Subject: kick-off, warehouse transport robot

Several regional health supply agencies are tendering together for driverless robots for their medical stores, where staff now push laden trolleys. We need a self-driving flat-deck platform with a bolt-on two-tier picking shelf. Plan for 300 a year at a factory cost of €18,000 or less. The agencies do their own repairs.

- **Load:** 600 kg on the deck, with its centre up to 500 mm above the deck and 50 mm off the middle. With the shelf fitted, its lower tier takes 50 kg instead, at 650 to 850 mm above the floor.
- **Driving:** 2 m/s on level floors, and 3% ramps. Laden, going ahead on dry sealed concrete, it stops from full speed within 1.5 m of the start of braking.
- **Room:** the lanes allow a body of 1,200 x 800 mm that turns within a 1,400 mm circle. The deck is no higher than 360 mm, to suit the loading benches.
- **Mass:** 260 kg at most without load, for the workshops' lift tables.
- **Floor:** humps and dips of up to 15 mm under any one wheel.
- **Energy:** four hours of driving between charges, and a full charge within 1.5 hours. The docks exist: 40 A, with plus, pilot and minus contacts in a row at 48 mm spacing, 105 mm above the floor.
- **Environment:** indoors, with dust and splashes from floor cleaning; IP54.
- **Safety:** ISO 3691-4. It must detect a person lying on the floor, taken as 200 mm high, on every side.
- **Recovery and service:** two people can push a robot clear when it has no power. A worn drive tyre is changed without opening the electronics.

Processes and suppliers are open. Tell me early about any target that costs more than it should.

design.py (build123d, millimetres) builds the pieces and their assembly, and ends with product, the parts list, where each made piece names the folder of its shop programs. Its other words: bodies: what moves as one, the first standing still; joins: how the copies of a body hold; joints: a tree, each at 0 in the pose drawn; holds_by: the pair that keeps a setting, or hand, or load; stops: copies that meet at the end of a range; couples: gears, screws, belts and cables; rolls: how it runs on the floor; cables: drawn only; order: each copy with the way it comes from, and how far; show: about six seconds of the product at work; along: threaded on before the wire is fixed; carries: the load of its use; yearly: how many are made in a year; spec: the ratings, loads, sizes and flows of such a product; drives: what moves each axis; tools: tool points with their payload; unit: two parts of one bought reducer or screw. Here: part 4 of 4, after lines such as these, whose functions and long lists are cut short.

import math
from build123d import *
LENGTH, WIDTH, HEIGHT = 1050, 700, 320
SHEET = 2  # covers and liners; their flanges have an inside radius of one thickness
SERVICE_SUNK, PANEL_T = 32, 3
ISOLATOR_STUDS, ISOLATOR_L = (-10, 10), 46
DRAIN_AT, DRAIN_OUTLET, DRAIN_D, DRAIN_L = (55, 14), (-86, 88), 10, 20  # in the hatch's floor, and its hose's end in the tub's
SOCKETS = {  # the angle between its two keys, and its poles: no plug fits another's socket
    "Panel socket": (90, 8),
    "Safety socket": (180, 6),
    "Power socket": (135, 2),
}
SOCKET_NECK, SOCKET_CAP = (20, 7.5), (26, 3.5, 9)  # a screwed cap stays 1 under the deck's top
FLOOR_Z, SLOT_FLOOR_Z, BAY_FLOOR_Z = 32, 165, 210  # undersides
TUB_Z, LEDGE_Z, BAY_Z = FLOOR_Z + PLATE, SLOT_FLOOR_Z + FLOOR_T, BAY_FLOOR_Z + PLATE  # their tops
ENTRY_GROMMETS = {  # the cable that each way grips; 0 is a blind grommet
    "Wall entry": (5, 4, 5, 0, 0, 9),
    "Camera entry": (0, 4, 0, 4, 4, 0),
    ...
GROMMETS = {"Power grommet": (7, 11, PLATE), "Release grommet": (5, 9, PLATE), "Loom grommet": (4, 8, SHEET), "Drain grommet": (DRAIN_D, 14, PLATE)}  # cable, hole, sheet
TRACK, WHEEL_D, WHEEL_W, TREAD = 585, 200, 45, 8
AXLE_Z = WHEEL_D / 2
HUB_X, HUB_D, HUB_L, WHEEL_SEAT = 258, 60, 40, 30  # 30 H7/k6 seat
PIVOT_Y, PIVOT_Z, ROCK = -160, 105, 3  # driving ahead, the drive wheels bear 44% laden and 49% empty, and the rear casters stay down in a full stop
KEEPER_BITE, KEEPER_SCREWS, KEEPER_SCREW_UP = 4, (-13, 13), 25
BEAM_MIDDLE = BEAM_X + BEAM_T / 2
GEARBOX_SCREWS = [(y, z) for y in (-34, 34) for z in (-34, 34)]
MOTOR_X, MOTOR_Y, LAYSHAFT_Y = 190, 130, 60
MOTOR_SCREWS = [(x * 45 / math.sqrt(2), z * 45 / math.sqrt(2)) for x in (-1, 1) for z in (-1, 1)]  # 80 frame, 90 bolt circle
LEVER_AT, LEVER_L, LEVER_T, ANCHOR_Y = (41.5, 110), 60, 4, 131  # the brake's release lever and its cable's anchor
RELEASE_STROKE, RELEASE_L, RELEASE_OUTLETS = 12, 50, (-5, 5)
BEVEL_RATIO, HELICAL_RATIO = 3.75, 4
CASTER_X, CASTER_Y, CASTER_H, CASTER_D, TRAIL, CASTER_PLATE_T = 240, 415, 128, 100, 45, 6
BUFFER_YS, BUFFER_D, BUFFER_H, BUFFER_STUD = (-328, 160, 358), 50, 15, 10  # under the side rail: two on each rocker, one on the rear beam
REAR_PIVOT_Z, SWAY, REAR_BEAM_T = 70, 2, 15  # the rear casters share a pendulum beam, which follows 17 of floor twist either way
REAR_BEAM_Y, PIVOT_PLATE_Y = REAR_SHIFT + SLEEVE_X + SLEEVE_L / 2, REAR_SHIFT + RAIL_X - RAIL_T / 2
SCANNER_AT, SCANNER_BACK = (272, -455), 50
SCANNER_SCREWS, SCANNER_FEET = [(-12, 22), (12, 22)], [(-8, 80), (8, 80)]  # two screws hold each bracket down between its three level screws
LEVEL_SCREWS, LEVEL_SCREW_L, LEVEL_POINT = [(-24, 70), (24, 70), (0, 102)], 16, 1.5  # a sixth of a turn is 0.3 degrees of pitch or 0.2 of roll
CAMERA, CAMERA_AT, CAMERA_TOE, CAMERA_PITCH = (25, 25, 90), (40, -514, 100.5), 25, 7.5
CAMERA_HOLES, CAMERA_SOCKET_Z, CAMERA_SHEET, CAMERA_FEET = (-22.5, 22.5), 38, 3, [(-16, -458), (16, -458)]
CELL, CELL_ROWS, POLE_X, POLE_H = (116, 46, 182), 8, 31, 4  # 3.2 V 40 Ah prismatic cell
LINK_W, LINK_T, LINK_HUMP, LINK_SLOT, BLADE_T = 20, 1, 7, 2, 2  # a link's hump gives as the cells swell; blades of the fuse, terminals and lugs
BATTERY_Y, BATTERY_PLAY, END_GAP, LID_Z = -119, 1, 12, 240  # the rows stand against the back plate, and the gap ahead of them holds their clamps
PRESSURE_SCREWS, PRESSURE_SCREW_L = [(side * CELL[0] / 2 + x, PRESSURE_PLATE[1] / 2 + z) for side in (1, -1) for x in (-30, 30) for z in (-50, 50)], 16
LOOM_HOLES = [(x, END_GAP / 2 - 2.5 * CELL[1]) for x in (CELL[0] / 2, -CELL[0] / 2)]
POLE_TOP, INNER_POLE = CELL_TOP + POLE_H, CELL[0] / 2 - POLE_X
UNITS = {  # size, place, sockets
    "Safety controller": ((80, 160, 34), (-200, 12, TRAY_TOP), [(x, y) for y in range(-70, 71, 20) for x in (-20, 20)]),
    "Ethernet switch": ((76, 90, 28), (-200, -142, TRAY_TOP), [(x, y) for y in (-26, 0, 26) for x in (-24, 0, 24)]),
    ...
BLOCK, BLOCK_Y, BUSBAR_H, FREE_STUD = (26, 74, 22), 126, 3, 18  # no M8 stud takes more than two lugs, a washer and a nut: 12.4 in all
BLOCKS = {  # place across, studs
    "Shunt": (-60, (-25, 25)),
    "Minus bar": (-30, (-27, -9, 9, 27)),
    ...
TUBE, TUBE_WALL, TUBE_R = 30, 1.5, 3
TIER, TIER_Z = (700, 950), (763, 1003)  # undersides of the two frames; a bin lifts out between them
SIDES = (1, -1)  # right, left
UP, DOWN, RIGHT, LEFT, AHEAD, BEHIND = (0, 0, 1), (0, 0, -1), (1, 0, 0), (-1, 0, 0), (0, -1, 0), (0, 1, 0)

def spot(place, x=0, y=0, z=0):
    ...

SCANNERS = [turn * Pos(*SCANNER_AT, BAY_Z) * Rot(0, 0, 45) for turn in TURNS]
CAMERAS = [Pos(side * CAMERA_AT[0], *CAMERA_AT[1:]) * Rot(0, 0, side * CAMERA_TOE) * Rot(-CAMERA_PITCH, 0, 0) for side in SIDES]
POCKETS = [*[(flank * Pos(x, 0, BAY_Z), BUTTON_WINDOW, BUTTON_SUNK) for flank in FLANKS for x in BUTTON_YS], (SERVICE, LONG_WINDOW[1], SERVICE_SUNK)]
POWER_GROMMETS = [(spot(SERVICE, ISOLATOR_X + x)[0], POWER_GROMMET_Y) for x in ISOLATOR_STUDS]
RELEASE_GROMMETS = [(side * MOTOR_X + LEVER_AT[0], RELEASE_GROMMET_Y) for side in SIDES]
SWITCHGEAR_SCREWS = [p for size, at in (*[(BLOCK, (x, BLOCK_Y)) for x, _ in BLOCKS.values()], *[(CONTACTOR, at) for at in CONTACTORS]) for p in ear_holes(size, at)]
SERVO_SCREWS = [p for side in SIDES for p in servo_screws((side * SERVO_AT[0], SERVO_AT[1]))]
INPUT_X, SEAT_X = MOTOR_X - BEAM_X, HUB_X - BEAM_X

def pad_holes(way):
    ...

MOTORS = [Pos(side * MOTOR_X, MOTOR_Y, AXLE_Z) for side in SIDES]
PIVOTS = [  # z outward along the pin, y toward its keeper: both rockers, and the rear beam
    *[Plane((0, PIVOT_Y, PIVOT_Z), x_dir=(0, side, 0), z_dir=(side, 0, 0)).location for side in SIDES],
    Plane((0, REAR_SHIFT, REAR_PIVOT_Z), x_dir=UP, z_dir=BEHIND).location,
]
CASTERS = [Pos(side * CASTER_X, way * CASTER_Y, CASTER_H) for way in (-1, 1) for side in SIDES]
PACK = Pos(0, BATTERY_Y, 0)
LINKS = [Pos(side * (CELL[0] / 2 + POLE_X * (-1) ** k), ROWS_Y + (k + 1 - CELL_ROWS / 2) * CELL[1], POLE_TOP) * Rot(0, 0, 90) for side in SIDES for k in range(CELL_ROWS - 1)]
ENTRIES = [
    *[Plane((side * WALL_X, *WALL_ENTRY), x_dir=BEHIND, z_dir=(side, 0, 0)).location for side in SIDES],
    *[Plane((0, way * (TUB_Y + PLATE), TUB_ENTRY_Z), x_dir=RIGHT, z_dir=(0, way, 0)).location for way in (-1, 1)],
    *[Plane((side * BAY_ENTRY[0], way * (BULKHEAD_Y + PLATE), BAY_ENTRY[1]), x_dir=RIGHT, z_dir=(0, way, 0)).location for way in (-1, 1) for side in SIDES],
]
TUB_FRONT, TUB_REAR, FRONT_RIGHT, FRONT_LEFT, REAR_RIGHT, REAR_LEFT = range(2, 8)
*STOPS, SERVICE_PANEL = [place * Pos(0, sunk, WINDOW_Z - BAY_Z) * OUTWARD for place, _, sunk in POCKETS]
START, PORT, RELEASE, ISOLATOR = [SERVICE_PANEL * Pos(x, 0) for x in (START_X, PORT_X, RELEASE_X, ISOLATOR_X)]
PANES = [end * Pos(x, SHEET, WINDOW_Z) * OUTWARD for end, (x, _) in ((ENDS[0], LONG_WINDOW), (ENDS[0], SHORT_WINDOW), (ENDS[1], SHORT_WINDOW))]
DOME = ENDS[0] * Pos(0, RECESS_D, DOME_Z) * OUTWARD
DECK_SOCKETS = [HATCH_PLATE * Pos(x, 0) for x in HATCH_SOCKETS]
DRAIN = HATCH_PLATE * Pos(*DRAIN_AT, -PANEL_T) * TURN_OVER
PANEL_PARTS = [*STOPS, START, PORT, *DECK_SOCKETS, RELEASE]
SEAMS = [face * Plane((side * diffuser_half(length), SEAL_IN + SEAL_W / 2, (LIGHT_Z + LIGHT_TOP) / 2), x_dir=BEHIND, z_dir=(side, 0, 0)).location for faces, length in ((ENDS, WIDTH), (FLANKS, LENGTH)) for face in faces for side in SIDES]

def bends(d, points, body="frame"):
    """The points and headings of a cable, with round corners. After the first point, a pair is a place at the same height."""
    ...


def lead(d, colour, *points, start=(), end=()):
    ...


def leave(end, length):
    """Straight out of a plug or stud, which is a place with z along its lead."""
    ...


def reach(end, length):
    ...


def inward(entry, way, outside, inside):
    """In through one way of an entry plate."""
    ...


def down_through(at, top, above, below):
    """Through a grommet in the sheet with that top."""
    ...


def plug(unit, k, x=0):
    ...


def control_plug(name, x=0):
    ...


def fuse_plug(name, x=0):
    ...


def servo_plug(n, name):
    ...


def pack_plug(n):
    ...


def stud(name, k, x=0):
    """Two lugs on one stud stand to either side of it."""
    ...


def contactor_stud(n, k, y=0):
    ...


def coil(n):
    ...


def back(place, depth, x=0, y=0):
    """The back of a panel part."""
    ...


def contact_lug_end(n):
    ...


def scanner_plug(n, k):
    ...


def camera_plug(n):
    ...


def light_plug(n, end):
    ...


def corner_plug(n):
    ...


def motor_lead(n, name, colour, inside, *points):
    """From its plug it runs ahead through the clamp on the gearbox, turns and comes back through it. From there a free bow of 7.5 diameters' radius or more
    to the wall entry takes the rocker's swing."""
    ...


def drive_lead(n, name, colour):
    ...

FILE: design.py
def release_cable(n):
    """A Bowden cable, in wide bends, from the knob's yoke to a brake's lever."""
    hand, d, (x, y), outlet = ("right", "left")[n], GROMMETS["Release grommet"][0], RELEASE_GROMMETS[n], back(RELEASE, RELEASE_L, RELEASE_OUTLETS[n])
    corners = [spot(outlet), *([(outlet.position.X, y)] if n else []), (x, y), (x, y, BAY_FLOOR_Z - 2)]
    return {"d": d, "finish": "black plastic", "through": [
        ["brake release", spot(RELEASE, RELEASE_OUTLETS[n], 0, -RELEASE_STROKE - 8), AHEAD],
        *bends(2 * d, corners),
        [f"{hand} rocker", spot(MOTORS[n], LEVER_AT[0], ANCHOR_Y + 4, LEVER_L), AHEAD],
        [f"{hand} brake lever", spot(MOTORS[n], LEVER_AT[0], LEVER_AT[1] + 6, LEVER_L), AHEAD],
    ]}


def sense_loom(n):
    """From the battery manager down through the lid to the nearest link."""
    x, y, z = spot(PACK, *LOOM_HOLES[n], POLE_TOP + LINK_T / 2)
    return lead(4, "grey", *leave(plug(MANAGER, 6 + n), 16), *down_through((x, y), LID_Z, 40, LID_Z - z), (SIDES[n] * (CELL[0] / 2 + POLE_X - LINK_W / 2), y))


SAFETY, SWITCH, RADIO, COMPUTER, MANAGER = "Safety controller", "Ethernet switch", "Radio", "Computer", "Battery manager"
SHUNT_SENSE = Pos(BLOCKS["Shunt"][0], BLOCK_Y, TUB_Z + BLOCK[2] + BUSBAR_H)
CABLES = [
    # 48 V
    lead(7, "red", *leave(pack_plug(0), 9), *reach(stud("Main fuse", 0), 10)),
    lead(7, "black", *leave(pack_plug(1), 9), *reach(stud("Shunt", 0), 10)),
    lead(7, "black", *leave(stud("Shunt", 1), 29), *reach(stud("Minus bar", 0), 29)),
    lead(7, "red", *leave(back(ISOLATOR, ISOLATOR_L, ISOLATOR_STUDS[0]), 37), *down_through(POWER_GROMMETS[0], BAY_Z, 7, 24), *inward(TUB_REAR, 3, 24, 7), *reach(stud("Main fuse", 1, -4), 31)),
    lead(7, "red", *leave(back(ISOLATOR, ISOLATOR_L, ISOLATOR_STUDS[1]), 37), *down_through(POWER_GROMMETS[1], BAY_Z, 9, 32), *inward(TUB_REAR, 2, 26, 12), *reach(contactor_stud(4, 1, 4), 31)),
    lead(7, "red", *leave(contactor_stud(4, 0, 4), 29), *reach(contactor_stud(1, 1, 4), 29)),
    lead(7, "red", *leave(contactor_stud(1, 0), 29), *reach(contactor_stud(2, 0), 29)),
    lead(7, "red", *leave(contactor_stud(2, 1, -4), 18), (-28, 286, 178), *reach(servo_plug(0, "plus"), 29)),
    lead(7, "red", *leave(contactor_stud(2, 1, 4), 13), (-42, 286, 144), (-42, 286, 178), *reach(servo_plug(1, "plus"), 29)),
    lead(7, "black", *leave(stud("Minus bar", 2, 4), 99), *reach(servo_plug(0, "minus"), 29)),
    lead(7, "black", *leave(stud("Minus bar", 2, -4), 99), *reach(servo_plug(1, "minus"), 29)),
    lead(4, "red", *leave(contactor_stud(4, 0, -4), 19), *reach(stud("Auxiliary fuse", 1), 49)),
    lead(4, "red", *leave(stud("Auxiliary fuse", 0), 110), (126, 101), (126, 101, 256), *reach(fuse_plug("battery", -3.6), 19)),
    lead(4, "black", *leave(stud("Minus bar", 1, 4), 39), (43, 117), (43, 117, 264), *reach(fuse_plug("battery", 3.6), 21)),
    # charging and the battery manager
    lead(7, "red", *leave(contact_lug_end(0), 8), *inward(TUB_REAR, 5, 11, 7), *reach(contactor_stud(3, 0, 4), 31)),
    lead(7, "red", *leave(contactor_stud(3, 1), 38), *reach(stud("Main fuse", 1, 4), 26)),
    lead(7, "black", *leave(contact_lug_end(1), 9), *inward(TUB_REAR, 1, 13, 103), *reach(stud("Minus bar", 3), 61)),
    lead(3, "orange", *leave(contact_lug_end(2), 10), (-40, 420, 111), (-48, 384, 111), (-48, 372, 140), *inward(TUB_REAR, 0, 20, 15), (-30, 315, 200), (-34, 263, 281), (-34, -44), *reach(plug(MANAGER, 2), 17)),
    lead(3, "red", *leave(contactor_stud(4, 1, -4), 17), (0, 206), *reach(stud("Manager fuse", 1), 47)),
    lead(3, "red", *leave(stud("Manager fuse", 0), 200), (-24, 101), *reach(plug(MANAGER, 1, 3), 15)),
    lead(3, "black", *leave(stud("Minus bar", 1, -4), 22), (-30, 117, 139), (-30, 117, 279), *reach(plug(MANAGER, 1, -3), 15)),
    lead(3, "grey", *leave(SHUNT_SENSE, 218), *reach(plug(MANAGER, 0), 15)),
    lead(4, "grey", *leave(coil(3), 171), *reach(plug(MANAGER, 4), 19)),
    lead(4, "grey", *leave(coil(4), 22), (38, 118), (38, 118, 284), *reach(plug(MANAGER, 3), 20)),
    *[sense_loom(n) for n in (0, 1)],
    # motors and brakes
    *[drive_lead(n, name, colour) for name, colour in (("power", "orange"), ("encoder", "green"), ("brake", "black")) for n in (0, 1)],
    *[release_cable(n) for n in (0, 1)],
    # 48 V to the converters, and 24 V and 12 V, two cores each
    lead(5, "black", *leave(fuse_plug("to 24 V"), 44), *reach(plug("Converter 24 V", 1), 22)),
    lead(5, "black", *leave(plug("Converter 24 V", 0), 24), (215, 20), *reach(fuse_plug("from 24 V"), 46)),
    lead(4, "black", *leave(fuse_plug("to 12 V"), 23), (256, 141, 271), (256, -194), *reach(plug("Converter 12 V", 1), 19)),
    lead(4, "black", *leave(plug("Converter 12 V", 0), 55), (185, 138), *reach(plug(COMPUTER, 5), 39)),
    lead(4, "black", *leave(fuse_plug("safety"), 26), (-171, 106, 280), *reach(plug(SAFETY, 13), 19)),
    lead(4, "black", *leave(fuse_plug("control"), 19), *reach(control_plug("supply"), 21)),
    lead(4, "black", *leave(fuse_plug("switch"), 13), (169, 111, 259), (169, 111, 307), (-171, 111), (-171, -87), (-171, -87, 277), *reach(plug(SWITCH, 8), 22)),
    lead(4, "black", *leave(fuse_plug("drive right"), 19), (127, 162, 256), (127, 162, 170), (127, 258), *reach(servo_plug(0, "logic"), 21)),
    lead(4, "black", *leave(fuse_plug("drive left"), 21), (-100, 143, 256), *reach(servo_plug(1, "logic"), 107)),
    lead(5, "black", *leave(fuse_plug("deck"), 27), (166, -12, 265), (82, -12), *reach(back(DECK_SOCKETS[1], 20), 25)),  # both leads to the deck have a loop, so that it lifts clear before they are pulled
    # safety circuit
    lead(4, "yellow", *leave(plug(SAFETY, 5), 25), (-118, -18), (-118, -18, 245), (-118, 58), *reach(back(DECK_SOCKETS[0], 20), 45)),
    lead(4, "yellow", *leave(back(STOPS[1], 24), 34), *reach(back(STOPS[0], 24, 5), 34)),
    lead(4, "yellow", *leave(back(STOPS[2], 24), 34), *reach(back(STOPS[3], 24, -5), 34)),
    lead(4, "yellow", *leave(back(STOPS[0], 24, -5), 34), (270, -265, 280), (270, -400), *inward(FRONT_LEFT, 3, 66, 38), *reach(plug(SAFETY, 2), 19)),
    lead(4, "yellow", *leave(back(STOPS[3], 24, 5), 19), (-285, -265, 307), (-285, -362), (-220, -362), *inward(FRONT_LEFT, 0, 24, 16), (-255, -318), (-255, -58), *reach(plug(SAFETY, 0), 19)),
    lead(4, "yellow", *leave(back(START, 24), 85), (-172, 381, 251), *inward(REAR_LEFT, 4, 46, 23), (-221, 311, 289), *reach(plug(SAFETY, 12), 28)),
    lead(3, "yellow", *leave(back(RELEASE, RELEASE_L, 0, 7), 5), (217, 372, 254), (-160, 372), *inward(REAR_LEFT, 5, 38, 35), (-193, 299, 276), (-193, 42), *reach(plug(SAFETY, 10), 15)),
    lead(5, "yellow", *leave(scanner_plug(0, 1), 65), *inward(FRONT_LEFT, 5, 26, 74), *reach(plug(SAFETY, 1), 23)),
    lead(5, "yellow", *leave(scanner_plug(1, 1), 25), *inward(REAR_LEFT, 0, 41, 177), (-220, 128, 283), *reach(plug(SAFETY, 14), 22)),
    motor_lead(0, "safety", "green", 60, (74, 119, 287), (-100, 126), (-170, 126), *reach(plug(SAFETY, 11), 26)),
    motor_lead(1, "safety", "green", 20, (-114, 119, 280), (-180, 119), *reach(plug(SAFETY, 15), 19)),
    lead(4, "yellow", *leave(coil(1), 75), (-45, 159, 293), (-225, 153, 299), *reach(plug(SAFETY, 6), 28)),
    lead(4, "yellow", *leave(coil(2), 9), (-51, 135, 298), (-180, 135), (-180, 22), *reach(plug(SAFETY, 8), 26)),
    lead(4, "yellow", *leave(servo_plug(0, "stop"), 19), (77, 149), (77, 149, 293), (-178, 149), *reach(plug(SAFETY, 7), 32)),
    lead(4, "yellow", *leave(servo_plug(1, "stop"), 41), (-82, 190), (-82, 103), (-82, 103, 280), (-160, 101), *reach(plug(SAFETY, 9), 19)),
    # CAN and the sounder
    lead(4, "purple", *leave(control_plug("drive right"), 19), *reach(servo_plug(0, "CAN"), 105)),
    lead(4, "purple", *leave(control_plug("drive left"), 24), (95, 214, 259), (95, 214, 168), *reach(servo_plug(1, "CAN"), 19)),
    lead(4, "purple", *leave(control_plug("battery"), 37), (196, -43, 277), *reach(plug(MANAGER, 5), 19)),
    lead(4, "purple", *leave(control_plug("computer"), 35), (187, 220, 307), (187, 149), *reach(plug(COMPUTER, 4), 46)),
    lead(3, "grey", *leave(plug("Sounder", 0), 32), *inward(FRONT_RIGHT, 0, 61, 21), (199, -313, 269), (199, 292), *reach(control_plug("sounder"), 33)),
    # lights: each band's lead has a loop, so that the band comes off far enough to unplug it
    lead(4, "white", *leave(light_plug(0, 1), 70), (184, -426), (184, -380), *inward(FRONT_RIGHT, 2, 20, 10), (193, -290, 307), (193, 304), *reach(control_plug("front lights", -3), 7)),
    lead(4, "white", *leave(light_plug(1, -1), 50), (196, -446), (196, -380), *inward(FRONT_RIGHT, 3, 20, 10), (199, -290, 307), (199, 304), *reach(control_plug("front lights", 3), 7)),
    lead(4, "white", *leave(light_plug(2, -1), 113), (208, -380), *inward(FRONT_RIGHT, 4, 20, 10), (217, -290, 307), (217, 304), *reach(control_plug("right lights"), 7)),
    lead(4, "white", *leave(light_plug(6, -1), 70), (172, 426), (172, 380), *inward(REAR_RIGHT, 1, 20, 30), *reach(control_plug("rear lights", -3), 16)),
    lead(4, "white", *leave(light_plug(5, 1), 50), (184, 446), (184, 380), *inward(REAR_RIGHT, 2, 20, 30), *reach(control_plug("rear lights", 3), 16)),
    lead(4, "white", *leave(light_plug(7, -1), 30), (-291, 406), (160, 406), (160, 380), *inward(REAR_RIGHT, 0, 20, 30), *reach(control_plug("left lights"), 8)),
    *[lead(4, "white", *leave(light_plug(n, 1), 18), *reach(light_plug(n + 1, -1), 18)) for n in (2, 3, 7, 8)],
    *[lead(4, "white", *leave(light_plug(n, end), 18), *reach(corner_plug(k), 18)) for k, (n, end) in enumerate(((1, 1), (0, -1), (6, 1), (5, -1)))],
    # the hatch's drain hose falls all the way to its outlet under the tub, and has slack for lifting the deck
    {"d": DRAIN_D, "finish": "clear plastic", "through": bends(DRAIN_D, [spot(DRAIN, z=5), spot(DRAIN, z=54), (*DRAIN_OUTLET, 246), (*DRAIN_OUTLET, FLOOR_Z - 3)])},
    # Ethernet, USB and antennas, whose leads have loops too
    lead(5, "blue", *leave(scanner_plug(0, 0), 84), *inward(FRONT_LEFT, 4, 32, 137), *reach(plug(SWITCH, 2), 25)),
    lead(5, "blue", *leave(scanner_plug(1, 0), 19), *inward(REAR_LEFT, 1, 63, 31), (-211, 295, 306), (-211, -60), *reach(plug(SWITCH, 3), 51)),

    lead(5, "blue", *leave(back(PORT, 20), 53), (191, 380, 245), (-181, 380), *inward(REAR_LEFT, 3, 46, 5), (-189, 296, 271), (-189, -77), *reach(plug(SWITCH, 5), 24)),
    lead(5, "blue", *leave(plug(COMPUTER, 0), 44), *reach(plug(SWITCH, 6), 51)),
    lead(5, "blue", *leave(plug(SAFETY, 3), 22), *reach(plug(SWITCH, 4), 28)),
    lead(5, "blue", *leave(plug(SWITCH, 1), 21), *reach(plug(RADIO, 2), 26)),
    lead(4, "black", *leave(camera_plug(1), 19), *inward(TUB_FRONT, 1, 58, 13), (-18, -317, 290), (-205, -317), (-207, 104, 280), *reach(plug(COMPUTER, 1), 18)),
    lead(4, "black", *leave(back(DOME, 24), 8), *inward(TUB_FRONT, 3, 9, 13), (6, -317, 264), (6, -304, 307), (-199, -304), *reach(plug(COMPUTER, 2), 46)),
    lead(4, "black", *leave(camera_plug(0), 19), *inward(TUB_FRONT, 4, 58, 13), (18, -317, 258), (18, -280, 300), (-140, -280), (-140, 30), (-140, 85, 270), (-156, 115), (-166, 125, 278), *reach(plug(COMPUTER, 3), 17)),
    lead(2, "black", *leave(back(PANES[0], SHEET + 3), 114), (-112, -404), (-112, -404, 280), *inward(FRONT_LEFT, 1, 70, 5), *reach(plug(RADIO, 0), 27)),
    lead(2, "black", *leave(back(PANES[2], SHEET + 3), 131), (-196, 387), (-196, 431), *inward(REAR_LEFT, 2, 97, 32), (-196, 302, 308), *reach(plug(RADIO, 1), 55)),
]


# ---------------------------------------------------------------- the product
def each(name, first, last=None):
    """The copies first to last of a piece, or 1 to first."""
    return [f"{name}-{k}" for k in (range(first, last + 1) if last else range(1, first + 1))]


def share(name, n, count=1):
    """The count copies of a piece that belong to the nth drive, caster or the like."""
    return each(name, (n - 1) * count + 1, n * count)


def made(material, finish, *names):
    return {name: {"folder": name.lower().replace(" ", "_"), "material": material, "finish": finish} for name in names}


def bought(name, finish, grams, material="steel", **more):
    return {"bought": name, "finish": finish, "material": material, "grams": grams, **more}


def screws(standard, finish, *names):
    return {name: {"bought": standard, "finish": finish} for name in names}


def threads(d, pitch, spots, way, depth, male=False):
    return [{"male": male, "d": d, "pitch": pitch, "from": list(at), "to": list(Vector(at) + Vector(way) * depth)} for at in spots]


def put(copies, way=None, travel=None):
    copies = [copies] if isinstance(copies, str) else copies
    return {"put": copies, "from": [round(v, 6) for v in way], "travel": travel} if way else {"put": copies}


def group(name, *steps):
    return {"group": name, "steps": list(steps)}


def gearbox_parts(n):
    return [*share("Gearbox case", n), *share("Output bearing", n, 2), *share("Layshaft bearing", n, 2), *share("Input bearing", n), *share("Oil seal", n)]


def motor_parts(n):
    return [*share("Motor housing", n), *share("Motor stator", n), *share("Motor bearing", n, 2), *share("Motor brake", n), *share("Motor encoder", n)]


def caster_steps(n):
    return [put([f"Caster plate-{n}", f"Caster fork-{n}", *share("Caster wheel", n, 2)], DOWN, 60), put(share("Caster screw", n, 4), DOWN, 25)]


def bush_steps(n):
    out = Plane(PIVOTS[n - 1]).z_dir
    return [put(copy, way, 40) for piece in ("Pivot bush", "Wiper ring") for copy, way in zip(share(piece, n, 2), (out, -out))]


def pivot_steps(name, n, *keeper_path):
    """The bogie rises into its fork with room to spare, and the shim then fills that room."""
    pivot = Plane(PIVOTS[n - 1])
    return [
        put(f"@{name}", DOWN, 200),
        put(f"Pivot shim-{n}", DOWN, 140),
        put(f"Pivot pin-{n}", pivot.z_dir, 220),
        {"put": [f"Keeper-{n}"], "path": [list(pivot.y_dir * (KEEPER_BITE + 1)), *keeper_path]},
        put(share("Keeper screw", n, 2), pivot.z_dir, 100),
    ]


def rocker_steps(n, side):
    out, inward = (side, 0, 0), (-side, 0, 0)
    return [
        group(
            f"rocker {n}",
            put(f"Rocker beam-{n}"),
            put(f"Rocker sleeve-{n}", inward, 40),
            put([f"Caster pad-{n}", f"Tail pad-{n}"], UP, 60),
            put(share("Buffer", n, 2), UP, 30),
            *bush_steps(n),
            put([*gearbox_parts(n), f"Gearbox output-{n}", f"Gearbox layshaft-{n}", f"Gearbox input-{n}"], inward, 170),
            put(share("Gearbox screw", n, 4), out, 70),
            put([*motor_parts(n), f"Motor rotor-{n}", f"Brake lever-{n}"], BEHIND, 80),
            put(share("Motor screw", n, 4), BEHIND, 180),
            put(f"Lead clamp-{n}", UP, 30),
            put(share("Lead clamp screw", n, 2), UP, 30),
            put(f"Wheel key-{n}", (0, 0, side), 70),
            *caster_steps(n),
        ),
        *pivot_steps(f"rocker {n}", n, [side * 20, 0, 0], [0, 0, -140]),
    ]


def rear_beam_steps():
    seats = [put(f"Caster seat-{n}", (side, 0, 0), 80) for n, side in zip(HANDS, SIDES)]
    return [
        group("rear beam", put("Rear beam-1"), put("Rocker sleeve-3", BEHIND, 60), *seats, put(share("Buffer", 3, 2), UP, 30), *bush_steps(3), *caster_steps(3), *caster_steps(4)),
        *pivot_steps("rear beam", 3, [0, 100, 0]),
    ]


def wheel_steps(n, side):
    """The wheel goes on with only the side skirt off, as it does when it is changed."""
    out = (side, 0, 0)
    return [
        group(f"wheel {n}", put(f"Wheel centre-{n}"), {"put": [f"Tread-{n}"], "in_place": "poured"}),
        put(f"@wheel {n}", out, 100),
        put(f"End washer-{n}", out, 60),
        put(f"Lock washer-{n}", out, 60),
        put(f"Wheel bolt-{n}", out, 80),
    ]


def scanner_steps(n):
    """The bracket is levelled against a target and locked. The scanner comes off it without touching that setting."""
    back = Plane(SCANNERS[n - 1]).y_dir
    return [
        group(f"bracket {n}", put(f"Scanner bracket-{n}"), put(share("Scanner dowel", n, 2), -back, 20), put(share("Level screw", n, 3), UP, 30), put(share("Level nut", n, 3), UP, 20)),
        {"put": [f"@bracket {n}"], "path": [[0, 0, 10], list(back * -10), [0, 0, 110]]},
        put(share("Scanner foot screw", n, 2), UP, 120),
        {"put": [f"Scanner-{n}"], "path": [list(back * -4.5), [0, 0, 22], list(back * 4), [0, 0, 130]]},
        put(share("Scanner screw", n, 2), back, 30),
    ]


def panel_part_steps(copies, place):
    way = Plane(place).z_dir
    return [put(copies, way, 80), put(f"Panel nut-{PANEL_PARTS.index(place) + 1}", -way, 60)]


def unit_steps(*names):
    return [step for name in names for step in (put(f"{name}-1", UP, 120), put(share("Unit screw", list(UNITS).index(name) + 1, 2), UP, 120))]


def light_steps(band):
    """A band is fitted and taken off with its diffuser and boards on it."""
    diffuser, copies = band.replace("band", "diffuser"), lambda name, count: [copy for n in BAND_LIGHTS[band] for copy in share(name, n, count)]
    seals = [put(seal, Plane(SEAMS[int(seal[-1]) - 1]).z_dir, 10) for seal in BAND_SEALS[band]]
    return [put(band), put(copies("Light nut", 2), DOWN, 10), put(diffuser, UP, 40), *seals, put(copies("Light board", 1), UP, 40), put(copies("Light screw", 2), UP, 40)]


def lens_steps(n):
    return [put(share("Lens nut", n, 4), DOWN, 10), put(share("Corner lens", n, 2), UP, 40), put(share("Corner board", n, 2), UP, 40), put(share("Lens screw", n, 4), UP, 40)]


def flange_nut_steps(name):
    return [put(share(name, n, 8), (-side, 0, 0), 10) for n, side in zip(HANDS, SIDES)]


BAND_LIGHTS = {"End band-1": (1, 2), "Side band-1": (3, 4, 5), "End band-2": (6, 7), "Side band-2": (8, 9, 10)}
BAND_SEALS = {band: share("Seam seal", n, 2) for n, band in enumerate((*each("End band", 2), *each("Side band", 2)), 1)}
ENTRY_PLATES = ["Wall entry-1", "Wall entry-2", *[f"{name}-1" for name in list(ENTRY_GROMMETS)[1:]]]
GEARBOX, MOTOR = "bevel-helical gearbox 15:1, 100 Nm, 30 mm keyed output, 80 frame input", "servo motor 48 V 750 W 2.4 Nm, 7 Nm peak, 3000 rpm with 24 V 6 Nm spring brake, hand release and safety encoder with two outputs"
CASTER, DEPTH_CAMERA = "twin-wheel swivel castor 100 mm, crowned polyurethane, 45 mm trail, 300 kg", "stereo depth camera 90 x 25 x 25, USB 5 V 3.5 W"
PULL = "twist-lock pull control 22 mm for two Bowden cables, 12 mm stroke, with position switch 24 V"
BLACK, CHARCOAL, SHELF_GREY, OPAL = "#0e1216 paint", "#14171a paint", "#1c252c paint", "#f4f0ff plastic"
M22 = lambda length: threads(22, 1.5, [(0, 0, 0)], DOWN, length, male=True)
CAP_THREAD = lambda start, male: threads(SOCKET_NECK[0], 1, [(0, 0, start)], UP, SOCKET_NECK[1] - start, male)
SOCKET_USES = ("Ethernet", "a two-channel stop circuit", "24 V 5 A")
HANDS, POLE_COLOURS = {1: "right", 2: "left"}, {"Plus": "orange", "Minus": "black"}
CASTER_NAMES = {1: "front right", 2: "front left", 3: "rear right", 4: "rear left"}
FLANK_LINERS = [(f"{piece}-{n}", side) for n, side in zip(HANDS, SIDES) for piece in ("Scanner liner", "Side liner")]
CASTER_WHEELS = {f"{name} caster {twin}": (n, wheel) for n, name in CASTER_NAMES.items() for twin, wheel in zip(HANDS.values(), share("Caster wheel", n, 2))}
LEVER_SWING = math.degrees(RELEASE_STROKE / LEVER_L)
WELDS = [
    *[(wall, other) for wall in each("Side wall", 2) for other in ("Floor plate-1", "Pivot plate-1")],
    *[(end, other) for end in ("Tub end-1", "Tub back-1") for other in ("Floor plate-1", "Bay floor-1", *each("Side wall", 2))],
    *zip(each("Pivot socket", 3), (*each("Side wall", 2), "Tub back-1")),
    *[("Pivot plate-1", other) for other in ("Rear sill-1", "Slot floor-1")],
    *[(floor, f"{piece}-{n}") for floor in ("Slot floor-1", "Bay floor-1") for piece in ("Side wall", "Core wall", "Side rail") for n in HANDS],
    *[(f"Side rail-{n}", f"Long bar-{n}") for n in HANDS],
    *[(f"Bulkhead-{n}", other) for n in HANDS for other in ("Bay floor-1", *each("Side rail", 2), *each("Long bar", 2), f"Cross bar-{n}")],
    *[(f"Cross bar-{m}", f"Long bar-{n}") for m in HANDS for n in HANDS],
    *[(f"{piece}-{n}", f"Rocker beam-{n}") for piece in ("Rocker sleeve", "Caster pad", "Tail pad") for n in HANDS],
    *[(piece, "Rear beam-1") for piece in ("Rocker sleeve-3", *each("Caster seat", 2))],
    *[(f"Wheel arch-{n}", other) for n in HANDS for other in ("Bay floor-1", f"Side rail-{n}")],
    *[(end, "Battery tray-1") for end in ("Pack front-1", "Pack back-1")],
    *[(post, f"{piece}-{n}") for n in HANDS for post in share("Shelf post", n, 2) for piece in ("Foot rail", "Bearer")],
    *[(f"Bearer-{n}", end) for n in HANDS for end in each("Tier end", 2)],
    *[(end, side) for tier in (1, 2) for end in share("Tier end", tier, 2) for side in share("Tier side", tier, 2)],
    *[(post, f"Tier side-{n + 2 * tier}") for n in HANDS for post in share("Corner post", n, 2) for tier in (0, 1)],
]

CLINCHED = {
    "Slot floor-1": each("Skirt nut", 16),
    "Bay floor-1": each("Band nut", 16),
    "Supply tray-1": each("Standoff", 8),
    "Battery tray-1": each("Lid stud", 4),
    "Battery lid-1": each("Lid nut", 2),
    "Service pocket-1": each("Isolator nut", 4),
    **{liner: share("Liner nut", k, 2) for k, (liner, _) in enumerate(FLANK_LINERS, 1)},
    **{panel: [*share("Clinch nut", n, 4), *share("Ledge nut", n, 2)] for n, panel in zip(HANDS, ("Camera panel-1", "Charge panel-1"))},
    **{band: [nut for n in boards for nut in share("Light nut", n, 2)] + (share("Lens nut", int(band[-1]), 4) if "End" in band else []) for band, boards in BAND_LIGHTS.items()},
}

product = {
    "name": "Warehouse mobile robot, 600 kg, with picking shelf",
    "yearly": 300,
    "pieces": {
        **made("mild steel S235", CHARCOAL, "Long bar", "Cross bar", "Pivot socket"),
        **made("structural steel S355", CHARCOAL, "Floor plate", "Side wall", "Tub end", "Tub back", "Pivot plate", "Rear sill", "Slot floor", "Bay floor", "Core wall", "Bulkhead", "Caster seat", "Side rail", "Rocker beam", "Rear beam", "Caster pad", "Tail pad", "Rocker sleeve"),
        **made("steel DC01", CHARCOAL, "Wheel arch"),
        **made("alloy steel 42CrMo4", "blackened steel", "Pivot pin"),
        **made("stainless steel 304", "stainless steel", "Pivot shim"),
        **made("mild steel S235", "zinc steel", "Keeper", "End washer"),
        **made("cast iron", "dark grey paint", "Wheel centre"),
        **made("TPU", "#2a2a2a plastic", "Tread"),
        **made("steel DC01", "zinc steel", "Battery tray", "Battery lid"),
        **made("structural steel S355", "zinc steel", "Pack front", "Pack back"),
        **made("PC V0", "black plastic", "Pole shield"),
        **made("copper", "nickel", "Cell link", "Charge contact"),
        **made("aluminium 5052-H32", "aluminium", "Electronics tray", "Supply tray", "Pressure plate"),
        **made("FR4", "green plastic", "Control board", "Fuse board"),
        **made("FR4", "white plastic", "Light board", "Corner board"),
        **made("steel DC01", BLACK, "End skirt", "Side skirt", "End band", "Side band", "Camera panel", "Charge panel", "Button pocket", "Service pocket", "Interface plate"),
        **made("steel DC01", "#050506 paint", "End liner", "Side liner", "Scanner liner"),
        **made("ABS", "#0e1216 plastic", "Long window", "Short window"),
        **made("acetal (POM)", "black plastic", "Insulator"),
        **made("aluminium 6061-T6", "black anodised aluminium", "Scanner bracket", "Deck"),
        **made("aluminium 5052-H32", "black anodised aluminium", "Camera bracket"),
        **made("PC", OPAL, "End diffuser", "Side diffuser", "Corner lens"),
        **made("foam", "black foam", "Deck gasket", "Hatch gasket", "Edge seal", "Cell pad", "End pad"),  # closed-cell EPDM
        **made("foam", "white foam", "Seam seal"),
        **made("mild steel S235", SHELF_GREY, "Foot rail", "Shelf post", "Bearer", "Tier end", "Tier side", "Corner post"),
        **made("aluminium 5052-H32", "#8b9092 paint", "Shelf panel", "Upper tray"),
        "Gearbox case": bought(GEARBOX, "grey paint", 2550, "aluminium", threads=threads(8, 1.25, [(0, *at) for at in GEARBOX_SCREWS], LEFT, 16) + threads(5, 0.8, [(INPUT_X + x, MOTOR_Y, z) for x, z in MOTOR_SCREWS], AHEAD, 14) + threads(4, 0.7, pad_holes(1), DOWN, 9) + threads(4, 0.7, pad_holes(-1), UP, 9)),
        "Gearbox output": bought(GEARBOX, "steel", 2060, threads=threads(10, 1.5, [(SEAT_X + HUB_L - 1, 0, 0)], LEFT, 26)),
        "Gearbox layshaft": bought(GEARBOX, "steel", 590),
        "Gearbox input": bought(GEARBOX, "steel", 120),
        "Output bearing": bought(GEARBOX, "steel", 155),  # 6007
        "Layshaft bearing": bought(GEARBOX, "steel", 37),  # 6201
        "Input bearing": bought(GEARBOX, "steel", 26),  # 6806
        "Oil seal": bought(GEARBOX, "black rubber", 14, "rubber NBR"),  # 35 x 52 x 7
        "Motor housing": bought(MOTOR, "black anodised aluminium", 630, "aluminium"),
        "Motor stator": bought(MOTOR, "copper", 1050),
        "Motor rotor": bought(MOTOR, "steel", 760),
        "Motor bearing": bought(MOTOR, "steel", 69),  # 6004
        "Motor brake": bought(MOTOR, "blackened steel", 1000),
        "Brake lever": bought(MOTOR, "zinc steel", 28),
        "Motor encoder": bought(MOTOR, "dark red plastic", 140, "aluminium"),
        "Caster plate": bought(CASTER, "zinc steel", 880),
        "Caster fork": bought(CASTER, "zinc steel", 900),
        "Caster wheel": bought(CASTER, "#262626 plastic", 330, "polyurethane"),
        "Pivot bush": bought("oil-filled flanged bush 25 x 32 x 32, ISO 2795", "bronze", 75, "sintered bronze"),
        "Wiper ring": bought("axial wiper ring for a 39 mm seat, NBR", "black rubber", 2, "rubber NBR"),
        "Buffer": bought("rubber buffer 50 x 15 with M10 x 10 stud, 70 Shore A, 3 kN", "black rubber", 70, "rubber NR", threads=threads(10, 1.5, [(0, 0, 0)], DOWN, BUFFER_STUD, male=True)),
        "Wheel key": bought("parallel key DIN 6885 A 8 x 7 x 32", "steel", 13),
        "Lead clamp": bought("split cable clamp with rubber liners for two leads each of 9, 5, 4 and 5 mm", "black plastic", 35, "plastic"),
        "Cell": bought("LiFePO4 prismatic cell 3.2 V 40 Ah", "#2d6fc2 plastic", 1400, "plastic", threads=threads(6, 1, [(side * POLE_X, 0, CELL[2] + POLE_H) for side in SIDES], DOWN, 9)),
        "Pack fuse": bought("bolt-down fuse 100 A 80 V DC, 10 kA, slotted blades for M6", "tin", 25, "copper"),
        **{f"{pole} terminal": bought(f"touch-proof battery terminal 120 A with flexible, slotted tail, keyed for {pole.lower()}", f"{colour} plastic", 35, "plastic") for pole, colour in POLE_COLOURS.items()},
        **{f"{pole} plug": bought(f"touch-proof angled battery plug 120 A for 10 mm2, latching, keyed for {pole.lower()}", f"{colour} plastic", 30, "plastic") for pole, colour in POLE_COLOURS.items()},
        "Pack handle": bought("steel bow handle with two feet, 160 mm centres, 500 N", "zinc steel", 170),
        "Battery manager": bought("battery management unit, 16 cells LiFePO4, with protection, balancing, thermistors, its own 48 V to 24 V supply, a charger's wake input and two 24 V contactor outputs", "dark grey paint", 300, "aluminium"),
        "Servo drive": bought("servo drive 48 V 25 A, 50 A peak, CAN, 24 V logic input, safe stop 1, safe torque off, safe 24 V brake output, chopper with built-in 2 kJ braking resistor", "black anodised aluminium", 950, "aluminium"),
        "Main fuse": bought("shrouded fuse holder with fuse 80 A 80 V", "red plastic", 110, "plastic"),
        "Auxiliary fuse": bought("shrouded fuse holder with fuse 10 A 80 V", "red plastic", 100, "plastic"),
        "Manager fuse": bought("shrouded fuse holder with fuse 2 A 80 V", "red plastic", 100, "plastic"),
        "Shunt": bought("shrouded current shunt 100 A 50 mV", "black plastic", 140, "brass"),
        "Minus bar": bought("shrouded busbar 150 A with four M8 studs", "black plastic", 150, "brass"),
        "Contactor": bought("DC contactor 100 A 80 V with precharge and mirror contact, 24 V coil", "black plastic", 200, "plastic"),
        "Safety controller": bought("safety controller PL d, two channels, with speed monitor for two encoders and Ethernet, 24 V 7 W", "yellow plastic", 450, "plastic"),
        "Ethernet switch": bought("Ethernet switch, 8 ports with PoE, 24 V 5 W", "dark blue paint", 280, "aluminium"),
        "Radio": bought("Wi-Fi client radio, PoE 5 W", "light grey paint", 180, "aluminium"),
        "Computer": bought("fanless navigation computer 12 V 35 W", "black anodised aluminium", 1400, "aluminium"),
        "Converter 24 V": bought("DC-DC converter 48 V to 24 V 240 W", "aluminium", 850, "aluminium"),
        "Converter 12 V": bought("DC-DC converter 48 V to 12 V 60 W", "aluminium", 280, "aluminium"),
        "Sounder": bought("sounder 24 V 1 W", "black plastic", 60, "plastic"),
        "Scanner": bought("safety laser scanner 275 degrees with switched field sets, 24 V 4 W", "#0a080c plastic", 670, "plastic", threads=threads(5, 0.8, [(x, SCANNER_BACK, z) for x, z in SCANNER_SCREWS], AHEAD, 9)),
        "Depth camera": bought(DEPTH_CAMERA, "#d2d4d6 paint", 70, "aluminium", threads=threads(3, 0.5, [(0, CAMERA[1], z) for z in CAMERA_HOLES], AHEAD, 4.5)),
        "Camera glass": bought(DEPTH_CAMERA, "black plastic", 4, "glass"),
        "Dome camera": bought("wide-angle camera with M12 barrel, USB 5 V 1 W", "#33383c plastic", 15, "plastic", threads=threads(12, 1, [(0, 0, 0)], DOWN, 24, male=True)),
        "Dome nut": bought("panel nut M12 x 1", "zinc steel", 4, threads=threads(12, 1, [(0, 0, 0)], UP, 4)),
        "Stop button": bought("emergency stop button 22 mm, two NC contacts, 24 V", "red plastic", 45, "plastic", threads=M22(24)),
        "Start button": bought("start and reset push button 22 mm, 24 V", "green plastic", 25, "plastic", threads=M22(24)),
        "Release barrel": bought(PULL, "nickel", 70, "brass", threads=M22(RELEASE_L)),
        "Release knob": bought(PULL, "yellow plastic", 25, "plastic"),
        **{name: bought(f"panel socket 22 mm for {use}, {poles} poles, keys {angle} degrees apart, IP67, with its flange gasket", "nickel", 30, "brass", threads=M22(20) + CAP_THREAD(3, True)) for (name, (angle, poles)), use in zip(SOCKETS.items(), SOCKET_USES)},
        "Socket cap": bought("tethered screw cap M20 x 1 with seal, IP67", "black plastic", 3, "plastic", threads=CAP_THREAD(SOCKET_CAP[1], False)),
        "Drain fitting": bought("push-in fitting M10 x 1 with sealing ring, for 10 mm hose", "nickel", 18, "brass", threads=threads(DRAIN_D, 1, [(0, 0, 0)], DOWN, PANEL_T, male=True)),
        "Panel nut": bought("panel nut M22 x 1.5", "black plastic", 3, "plastic", threads=threads(22, 1.5, [(0, 0, 0)], UP, 4)),
        "Isolator": bought("lockable battery isolator switch 100 A 60 V, IP67, with hooded studs", "red plastic", 160, "plastic"),
        "Antenna": bought("adhesive Wi-Fi antenna 2.4 and 5 GHz", "black plastic", 6, "plastic"),
        **{name: bought(f"split cable entry frame IP65 with gasket, strain-relief grommets {', '.join(str(d or 'blind') for d in ways)}", "grey plastic", 20, "plastic") for name, ways in ENTRY_GROMMETS.items()},
        **{name: bought(f"rubber grommet for a {cable} mm cable, {hole} mm hole, {t} mm sheet", "black rubber", 1, "rubber EPDM") for name, (cable, hole, t) in GROMMETS.items()},
        "Pilot lug": bought("ring cable lug 1 mm2, M6, 90 degrees", "tin", 3, "copper"),
        "Contact lug": bought("tube cable lug 10 mm2, M6, 90 degrees", "tin", 9, "copper"),
        "Bin": bought("stacking bin 330 x 200 x 155", "#0a35b4 plastic", 540, "PP", prop=True),
        "Tube plug": bought("ribbed plug for square tube 30 x 30 x 1.5", "black plastic", 5, "LDPE"),  # its ribs, which grip the tube, aren't drawn
        **{name: bought("blind rivet 4 x 8", "aluminium", 1, "aluminium", set=True) for name in ("Rivet", "Tray rivet")},
        "Deck mat": bought("self-adhesive anti-slip rubber mat 3 mm, friction 0.6, cut to shape", "black rubber", 2300, "rubber NBR"),
        "Dowel": {"bought": "ISO2338 8x20"},
        "Scanner dowel": {"bought": "ISO2338 4x10"},
        **screws("ISO4026 M5x16", "zinc steel", "Pressure screw"),
        **screws("ISO4035 M5", "zinc steel", "Pressure nut"),
        **screws("ISO4035 M6", "zinc steel", "Level nut"),
        "Level screw": bought("cone-point set screw ISO 4027 M6 x 16", "blackened steel", 2, threads=threads(6, 1, [(0, 0, 0)], DOWN, LEVEL_SCREW_L - 2.25, male=True)),
        **screws("CLINCH M3", "zinc steel", "Light nut", "Lens nut"),
        **screws("CLINCH M4", "zinc steel", "Liner nut", "Lid nut", "Isolator nut"),
        **screws("CLINCH M4", "blackened steel", "Ledge nut"),
        **screws("CLINCH M5", "zinc steel", "Clinch nut", "Band nut"),
        **screws("CLINCH M6", "zinc steel", "Skirt nut"),
        **screws("STUD M6x25", "zinc steel", "Lid stud"),
        "Tier spacer": bought("spacer tube 6.4 x 10 x 28.5", "zinc steel", 10),
        "Lock washer": bought("wedge-locking washer pair M10", "zinc steel", 2),
        **screws("ISO7040 M6", "zinc steel", "Tier nut", "Handle nut"),
        "Standoff": {"bought": "STANDOFF M3x12"},
        "Contact washer": bought("large washer ISO 7093 M6", "stainless steel", 3),
        "Shelf washer": {"bought": "ISO7089 M10"},
        **{name: bought("socket screw M6 x 10 with captive conical washer", "stainless steel", 6, threads=threads(6, 1, [(0, 0, 0)], DOWN, 8.5, male=True)) for name in ("Pole screw", "Lug screw")},
        # Every other screw with no lock nut or lock washer is bought with a locking and sealing patch, which the plain names leave out
        "Band screw": bought("ultra-low-head socket screw M5 x 8", "blackened steel", 2, threads=threads(5, 0.8, [(0, 0, 0)], DOWN, 8, male=True)),
        "Skirt screw": bought("ultra-low-head socket screw M6 x 10", "blackened steel", 3, threads=threads(6, 1, [(0, 0, 0)], DOWN, 10, male=True)),
        **screws("ISO10642 M8x20", "stainless steel", "Deck screw"),
        **screws("ISO4762 M3x6", "zinc steel", "Board screw", "Camera screw"),
        **screws("ISO4762 M4x6", "zinc steel", "Unit screw", "Switchgear screw", "Servo screw", "Terminal screw"),
        **screws("ISO4762 M4x10", "zinc steel", "Entry screw"),
        **screws("ISO4762 M4x16", "zinc steel", "Scanner foot screw"),
        **screws("ISO4762 M4x20", "zinc steel", "Lead clamp screw"),
        **screws("ISO4762 M5x12", "zinc steel", "Scanner screw"),
        **screws("ISO4762 M5x16", "zinc steel", "Motor screw"),
        **screws("ISO4762 M6x10", "zinc steel", "Keeper screw"),
        **screws("ISO4762 M6x20", "stainless steel", "Contact screw"),
        **screws("ISO4762 M8x25", "zinc steel", "Gearbox screw"),
        **screws("ISO4762 M10x16", "zinc steel", "Caster screw"),
        **screws("ISO4762 M10x30", "zinc steel", "Wheel bolt"),
        **screws("ISO4762 M10x30", "blackened steel", "Shelf bolt"),
        **screws("ISO7380 M3x8", "stainless steel", "Light screw", "Lens screw"),
        **screws("ISO7380 M4x8", "blackened steel", "Side liner screw", "Pocket screw", "Interface screw", "Camera foot screw", "Ledge screw"),
        **screws("ISO7380 M4x10", "blackened steel", "Insulator screw", "Isolator screw", "Tray screw"),
        **screws("ISO7380 M5x8", "stainless steel", "End liner screw", "Panel screw", "Battery screw"),
        **screws("ISO7380 M6x40", "zinc steel", "Tier bolt"),
    },
    "bodies": {
        "frame": ["Floor plate-1"],
        **{f"{hand} rocker": [*[f"{piece}-{n}" for piece in ("Rocker beam", "Caster pad", "Tail pad", "Rocker sleeve", "Caster plate", "Lead clamp")], *share("Lead clamp screw", n, 2), *share("Buffer", n, 2), *share("Pivot bush", n, 2), *share("Wiper ring", n, 2), *gearbox_parts(n), *motor_parts(n), *[c for screw in ("Gearbox screw", "Motor screw", "Caster screw") for c in share(screw, n, 4)]] for n, hand in HANDS.items()},
        "rear beam": ["Rear beam-1", "Rocker sleeve-3", *each("Caster seat", 2), *each("Caster plate", 3, 4), *each("Caster screw", 9, 16), *[c for piece in ("Buffer", "Pivot bush", "Wiper ring") for c in share(piece, 3, 2)]],
        **{f"{hand} wheel": [f"{piece}-{n}" for piece in ("Gearbox output", "Wheel key", "Wheel centre", "Tread", "End washer", "Lock washer", "Wheel bolt")] for n, hand in HANDS.items()},
        **{f"{hand} layshaft": [f"Gearbox layshaft-{n}"] for n, hand in HANDS.items()},
        **{f"{hand} rotor": [f"Motor rotor-{n}", f"Gearbox input-{n}"] for n, hand in HANDS.items()},
        **{f"{name} fork": [f"Caster fork-{n}"] for n, name in CASTER_NAMES.items()},
        **{name: [wheel] for name, (_, wheel) in CASTER_WHEELS.items()},
        **{f"{hand} brake lever": [f"Brake lever-{n}"] for n, hand in HANDS.items()},
        "brake release": ["Release knob-1"],
    },
    "joins": [
        *[[a, b, "weld"] for a, b in WELDS],  # MIG fillets, unbroken round the bay, and only behind the core walls; the bars are butt-welded in bevels
        *[[bush, f"Rocker sleeve-{n}", "press"] for n in (1, 2, 3) for bush in share("Pivot bush", n, 2)],
        *[[f"Tread-{n}", f"Wheel centre-{n}", "overmould"] for n in HANDS],
        *[[f"Dowel-{n}", f"Long bar-{n}", "press"] for n in HANDS],
        *[[dowel, f"Scanner bracket-{n}", "press"] for n in HANDS for dowel in share("Scanner dowel", n, 2)],
        *[[nut, sheet, "press"] for sheet, nuts in CLINCHED.items() for nut in nuts],  # the sheet flows into each one's undercut
        *[[lining, "Battery lid-1", "glue"] for lining in (*each("Cell pad", 2), "Pole shield-1")],  # pads, shield, gaskets, seals and antennas are self-adhesive
        *[[f"End pad-{n}", f"Pressure plate-{n}", "glue"] for n in HANDS],
        *[[seal, band.replace("band", "diffuser"), "glue"] for band, seals in BAND_SEALS.items() for seal in seals],
        *[[f"{pole} plug-1", f"{pole} terminal-1", "snap"] for pole in POLE_COLOURS],
        *[[pane, f"End band-{n}", "glue"] for pane, n in (("Long window-1", 1), ("Short window-1", 1), ("Short window-2", 2))],
        *[[f"Tube plug-{k}", f"Bearer-{n}", "press"] for k, n in enumerate((1, 2, 2, 1), 1)],
        ["Antenna-1", "Long window-1", "glue"],
        ["Antenna-2", "Short window-2", "glue"],
        *[[seal, "Deck-1", "glue"] for seal in ("Deck gasket-1", "Hatch gasket-1", "Edge seal-1", "Deck mat-1")],
        ["Bin-1", "Shelf panel-1", "rests"],
    ],
    "joints": [
        # nothing holds a rocker or the rear beam but the floor under its wheels: level, it stands at 0, and a bump or a dip swings it
        *[{"name": f"{hand} rocker", "type": "hinge", "on": "frame", "moves": f"{hand} rocker", "at": [side * BEAM_MIDDLE, PIVOT_Y, PIVOT_Z], "axis": RIGHT, "range": [-ROCK, ROCK], "holds_by": "load"} for hand, side in zip(HANDS.values(), SIDES)],
        {"name": "rear beam", "type": "hinge", "on": "frame", "moves": "rear beam", "at": [0, REAR_BEAM_Y, REAR_PIVOT_Z], "axis": BEHIND, "range": [-SWAY, SWAY], "holds_by": "load"},
        *[{"name": f"{hand} wheel", "type": "hinge", "on": f"{hand} rocker", "moves": f"{hand} wheel", "at": [side * TRACK / 2, 0, AXLE_Z], "axis": RIGHT} for hand, side in zip(HANDS.values(), SIDES)],
        *[{"name": f"{hand} layshaft", "type": "hinge", "on": f"{hand} rocker", "moves": f"{hand} layshaft", "at": [side * MOTOR_X, LAYSHAFT_Y, AXLE_Z], "axis": RIGHT} for hand, side in zip(HANDS.values(), SIDES)],
        *[{"name": f"{hand} rotor", "type": "hinge", "on": f"{hand} rocker", "moves": f"{hand} rotor", "at": [side * MOTOR_X, MOTOR_Y, AXLE_Z], "axis": (0, side, 0)} for hand, side in zip(HANDS.values(), SIDES)],
        *[{"name": f"{name} swivel", "type": "hinge", "on": f"{HANDS[n]} rocker" if n in HANDS else "rear beam", "moves": f"{name} fork", "at": spot(CASTERS[n - 1], 0, 0, -18), "axis": UP} for n, name in CASTER_NAMES.items()],
        *[{"name": name, "type": "hinge", "on": f"{CASTER_NAMES[n]} fork", "moves": name, "at": spot(CASTERS[n - 1], 0, TRAIL, CASTER_D / 2 - CASTER_H), "axis": RIGHT} for name, (n, _) in CASTER_WHEELS.items()],
        {"name": "brake release", "type": "slide", "on": "frame", "moves": "brake release", "at": spot(RELEASE), "axis": BEHIND, "range": [0, RELEASE_STROKE], "holds_by": ["Release knob-1", "Release barrel-1"]},
        *[{"name": f"{hand} brake lever", "type": "hinge", "on": f"{hand} rocker", "moves": f"{hand} brake lever", "at": spot(MOTORS[n - 1], *LEVER_AT), "axis": LEFT, "range": [0, LEVER_SWING]} for n, hand in HANDS.items()],
    ],
    "stops": [
        *[{"joint": f"{hand} rocker", "at": at, "between": [buffer, "Slot floor-1"]} for n, hand in HANDS.items() for at, buffer in zip((-ROCK, ROCK), share("Buffer", n, 2))],
        *[{"joint": "rear beam", "at": at, "between": [buffer, "Slot floor-1"]} for at, buffer in zip((-SWAY, SWAY), share("Buffer", 3, 2))],
        *[{"joint": "brake release", "at": at, "between": ["Release knob-1", "Release barrel-1"]} for at in (0, RELEASE_STROKE)],
    ],
    "couples": [couple for n, hand in HANDS.items() for couple in (
        {"follows": f"{hand} layshaft", "drive": f"{hand} wheel", "ratio": -HELICAL_RATIO, "between": [f"Gearbox layshaft-{n}", f"Gearbox output-{n}"], "unit": True},
        {"follows": f"{hand} rotor", "drive": f"{hand} layshaft", "ratio": BEVEL_RATIO, "between": [f"Gearbox input-{n}", f"Gearbox layshaft-{n}"], "unit": True},
        {"follows": f"{hand} brake lever", "drive": "brake release", "ratio": LEVER_SWING / RELEASE_STROKE, "cable": True},
    )],
    "drives": [{"joint": f"{hand} wheel", "by": [f"Motor stator-{n}", f"Motor rotor-{n}"], "rated": 33.8, "peak": 84, "speed": 1146, "brake": True} for n, hand in HANDS.items()],
    "rolls": {"along": AHEAD, "wheels": [*[[f"{hand} wheel", f"Tread-{n}"] for n, hand in HANDS.items()], *[[name, wheel] for name, (_, wheel) in CASTER_WHEELS.items()]]},
    "tools": [{"on": "Deck-1", "at": [0, 0, HEIGHT], "payload_kg": 600}],
    "carries": [{"on": ["Deck-1"], "newtons": 5890}, {"on": ["Shelf panel-1"], "newtons": 490}, {"on": ["Upper tray-1"], "newtons": 196}],
    "cables": CABLES,
    "order": [  # the weldments are bored, faced and coated before anything is bolted on, and the harness is plugged in from above before the deck goes on; neither is a step here
        put("Floor plate-1"),
        put(each("Side wall", 2), UP, 30),
        put(["Tub end-1", "Tub back-1"], UP, 200),
        *[put(f"Pivot socket-{n}", Plane(pivot).z_dir, 30) for n, pivot in enumerate(PIVOTS, 1)],
        put("Pivot plate-1", BEHIND, 30),
        put("Rear sill-1", BEHIND, 30),
        group("slot floor", put("Slot floor-1"), *flange_nut_steps("Skirt nut")),
        put("@slot floor", UP, 90),
        put(each("Core wall", 2), UP, 60),
        group("bay floor", put("Bay floor-1"), *flange_nut_steps("Band nut")),
        put("@bay floor", UP, 30),
        put(each("Side rail", 2), UP, 200),
        put(each("Wheel arch", 2), UP, 100),
        put(each("Bulkhead", 2), UP, 100),
        put(each("Long bar", 2), UP, 30),
        put(each("Cross bar", 2), UP, 30),
        put(each("Dowel", 2), UP, 30),
        put([*each("Power grommet", 2), *each("Release grommet", 2), "Drain grommet-1"], UP, 20),
        put([*each("Servo drive", 2), *[f"{name}-1" for name in BLOCKS], *each("Contactor", 4)], UP, 300),
        put([*each("Servo screw", len(SERVO_SCREWS)), *each("Switchgear screw", len(SWITCHGEAR_SCREWS))], UP, 300),
        *[step for n, place in enumerate(ENTRIES, 1) for step in (put(ENTRY_PLATES[n - 1], Plane(place).z_dir, 30), put(share("Entry screw", n, 2), Plane(place).z_dir, 30))],
        *[step for n, side in zip(HANDS, SIDES) for step in rocker_steps(n, side)],
        *rear_beam_steps(),
        group("battery lid", put("Battery lid-1"), put(each("Lid nut", 2), DOWN, 40), put(["Pole shield-1", *each("Cell pad", 2)], DOWN, 40), put(each("Loom grommet", 2), UP, 20), *unit_steps("Battery manager")),
        *[group(f"clamp {n}", put(f"Pressure plate-{n}"), put(f"End pad-{n}", BEHIND, 20)) for n in HANDS],
        group(
            "battery",
            put("Battery tray-1"),
            put(each("Lid stud", 4), DOWN, 40),
            *[put(end, way, 20) for end, way in (("Pack front-1", AHEAD), ("Pack back-1", BEHIND))],
            *[put(cell, UP, 220) for cell in each("Cell", 16)],
            *[put(f"@clamp {n}", UP, 220) for n in HANDS],
            put(each("Pressure screw", len(PRESSURE_SCREWS)), AHEAD, 30),  # the rows are clamped before any pole is joined
            put(each("Pressure nut", len(PRESSURE_SCREWS)), AHEAD, 20),
            put([f"{pole} terminal-1" for pole in POLE_COLOURS], BEHIND, 50),
            put(each("Terminal screw", 4), BEHIND, 30),
            put([*each("Cell link", len(LINKS)), "Pack fuse-1"], UP, 30),
            put(each("Pole screw", 32), UP, 30),
            put("@battery lid", UP, 40),
            put(each("Pack handle", 2), UP, 40),
            put(each("Handle nut", 4), UP, 70),
        ),
        {"put": ["@battery"], "path": [[0, 0, 30], [0, 10, 0], [0, 0, 300]]},
        put(each("Battery screw", 4), UP, 120),
        put([f"{pole} plug-1" for pole in POLE_COLOURS], BEHIND, 30),
        group("electronics", put("Electronics tray-1"), *unit_steps("Safety controller", "Ethernet switch", "Radio", "Computer")),
        group(
            "supply",
            put("Supply tray-1"),
            put(each("Standoff", 8), DOWN, 20),
            put(["Control board-1", "Fuse board-1"], UP, 20),
            put(each("Board screw", 8), UP, 20),
            *unit_steps("Converter 24 V", "Converter 12 V"),
        ),
        put("@electronics", UP, 120),
        put("@supply", UP, 120),
        put(each("Tray screw", 12), UP, 120),
        *unit_steps("Sounder"),
        *[step for n, way in zip(HANDS, (AHEAD, BEHIND)) for step in (put(f"End liner-{n}", way, 130), put(share("End liner screw", n, 4), way, 100))],
        *[group(f"liner {k}", put(liner), put(CLINCHED[liner], DOWN, 50)) for k, (liner, _) in enumerate(FLANK_LINERS, 1)],
        *[put(f"@liner {k}", (side, 0, 0), 130) for k, (_, side) in enumerate(FLANK_LINERS, 1)],
        put(each("Side liner screw", 8), UP, 120),
        *[step for n in HANDS for step in scanner_steps(n)],
        group("cameras", put("Camera bracket-1"), *[step for n, place in enumerate(CAMERAS, 1) for step in (put([f"Depth camera-{n}", f"Camera glass-{n}"], -Plane(place).y_dir, 40), put(share("Camera screw", n, 2), Plane(place).y_dir, 15))]),
        put("@cameras", AHEAD, 100),
        put(each("Camera foot screw", 2), UP, 20),
        group("camera panel", put("Camera panel-1"), put(CLINCHED["Camera panel-1"], UP, 10), put("Dome camera-1", AHEAD, 50), put("Dome nut-1", BEHIND, 40)),
        put("@camera panel", AHEAD, 60),
        group("contacts", put("Insulator-1"), put(each("Charge contact", 3), BEHIND, 20), put(each("Contact washer", 6), AHEAD, 10), put(each("Contact screw", 6), AHEAD, 30), put([*each("Contact lug", 2), "Pilot lug-1"], AHEAD, 30), put(each("Lug screw", 3), AHEAD, 40)),
        group("charge panel", put("Charge panel-1"), put(CLINCHED["Charge panel-1"], UP, 10), put("@contacts", AHEAD, 50), put(each("Insulator screw", 4), BEHIND, 30)),
        put("@charge panel", BEHIND, 60),
        put(each("Panel screw", 8), DOWN, 40),
        put(each("Ledge screw", 4), DOWN, 150),
        *[group(f"stop {n}", put(f"Button pocket-{n}"), *panel_part_steps(f"Stop button-{n}", place)) for n, place in enumerate(STOPS, 1)],
        group(
            "service panel",
            put("Service pocket-1"),
            put(each("Isolator nut", 4), AHEAD, 30),
            *panel_part_steps("Start button-1", START),
            *panel_part_steps("Panel socket-1", PORT),
            put("Socket cap-1", BEHIND, 40),
            *panel_part_steps(["Release barrel-1", "Release knob-1"], RELEASE),
            put("Isolator-1", BEHIND, 90),
            put(each("Isolator screw", 4), BEHIND, 50),
        ),
        *[put(f"@{name}", UP, 120) for name in (*[f"stop {n}" for n in range(1, len(STOPS) + 1)], "service panel")],
        put(each("Pocket screw", 2 * len(POCKETS)), UP, 120),
        *[put(f"End skirt-{n}", way, 160) for n, way in zip(HANDS, (AHEAD, BEHIND))],
        group("front band", *light_steps("End band-1"), *lens_steps(1), put(["Long window-1", "Short window-1"], BEHIND, 150), put("Antenna-1", BEHIND, 150)),
        group("rear band", *light_steps("End band-2"), *lens_steps(2), put("Short window-2", AHEAD, 150), put("Antenna-2", AHEAD, 150)),
        put("@front band", AHEAD, 160),
        put("@rear band", BEHIND, 160),

        *[group(f"{hand} band", *light_steps(f"Side band-{n}")) for n, hand in HANDS.items()],
        *[step for n, side in zip(HANDS, SIDES) for step in (
            put(f"@{HANDS[n]} band", (side, 0, 0), 50),
            put(share("Band screw", n, 8), (side, 0, 0), 20),
            *wheel_steps(n, side),
            put(f"Side skirt-{n}", (side, 0, 0), 50),
            put(share("Skirt screw", n, 8), (side, 0, 0), 20),
        )],
        group(
            "interface",
            put("Interface plate-1"),
            *[step for name, place in zip(("Safety socket-1", "Power socket-1"), DECK_SOCKETS) for step in panel_part_steps(name, place)],
            put(each("Socket cap", 2, 3), UP, 20),
            put("Drain fitting-1", DOWN, 20),
        ),
        group("deck", put("Deck-1"), put(["Deck gasket-1", "Hatch gasket-1", "Edge seal-1"], DOWN, 20), put("Deck mat-1", UP, 20), put("@interface", DOWN, 30), put(each("Interface screw", 4), DOWN, 30)),
        put("@deck", UP, 50),
        put(each("Deck screw", 6), UP, 30),
        group(
            "shelf",
            put(each("Bearer", 2)),
            put(each("Tier end", 2), UP, 30),
            put(each("Tier side", 2), UP, 40),
            put(each("Shelf post", 4), DOWN, 30),
            *[put(f"Foot rail-{n}", DOWN, 50) for n in HANDS],
            put(each("Corner post", 4), UP, 30),
            put(each("Tier side", 3, 4), UP, 30),
            put(each("Tier end", 3, 4), UP, 40),
            put(each("Tier spacer", 4), UP, 290),
            put("Shelf panel-1", UP, 290),
            put(each("Tier bolt", 4), UP, 290),
            put(each("Tier nut", 4), DOWN, 20),
            put(each("Rivet", 8), UP, 290),
            put("Upper tray-1", UP, 40),
            put(each("Tray rivet", 8), UP, 40),
            *[put(share("Tube plug", n, 2), way, 30) for n, way in zip(HANDS, (AHEAD, BEHIND))],
        ),
        put("@shelf", UP, 30),
        put(each("Shelf washer", 4), UP, 50),
        put(each("Shelf bolt", 4), UP, 70),
        {"put": ["Bin-1"], "path": [[0, 0, 40], [0, -500, 0]]},
    ],
    "show": [
        {"light": True, "seconds": 0.4},
        {"move": {"roll": 900}, "seconds": 2},
        {"move": {f"{name} swivel": 180 for name in CASTER_NAMES.values()}, "seconds": 0.8},
        {"move": {"roll": 0}, "seconds": 2},
    ],
    "spec": {
        "size": [LENGTH, WIDTH, TIER_Z[1] + 2 * TUBE],
        "grams": 240000,
        "volts": 51.2,
        "ip": 54,
    },
}
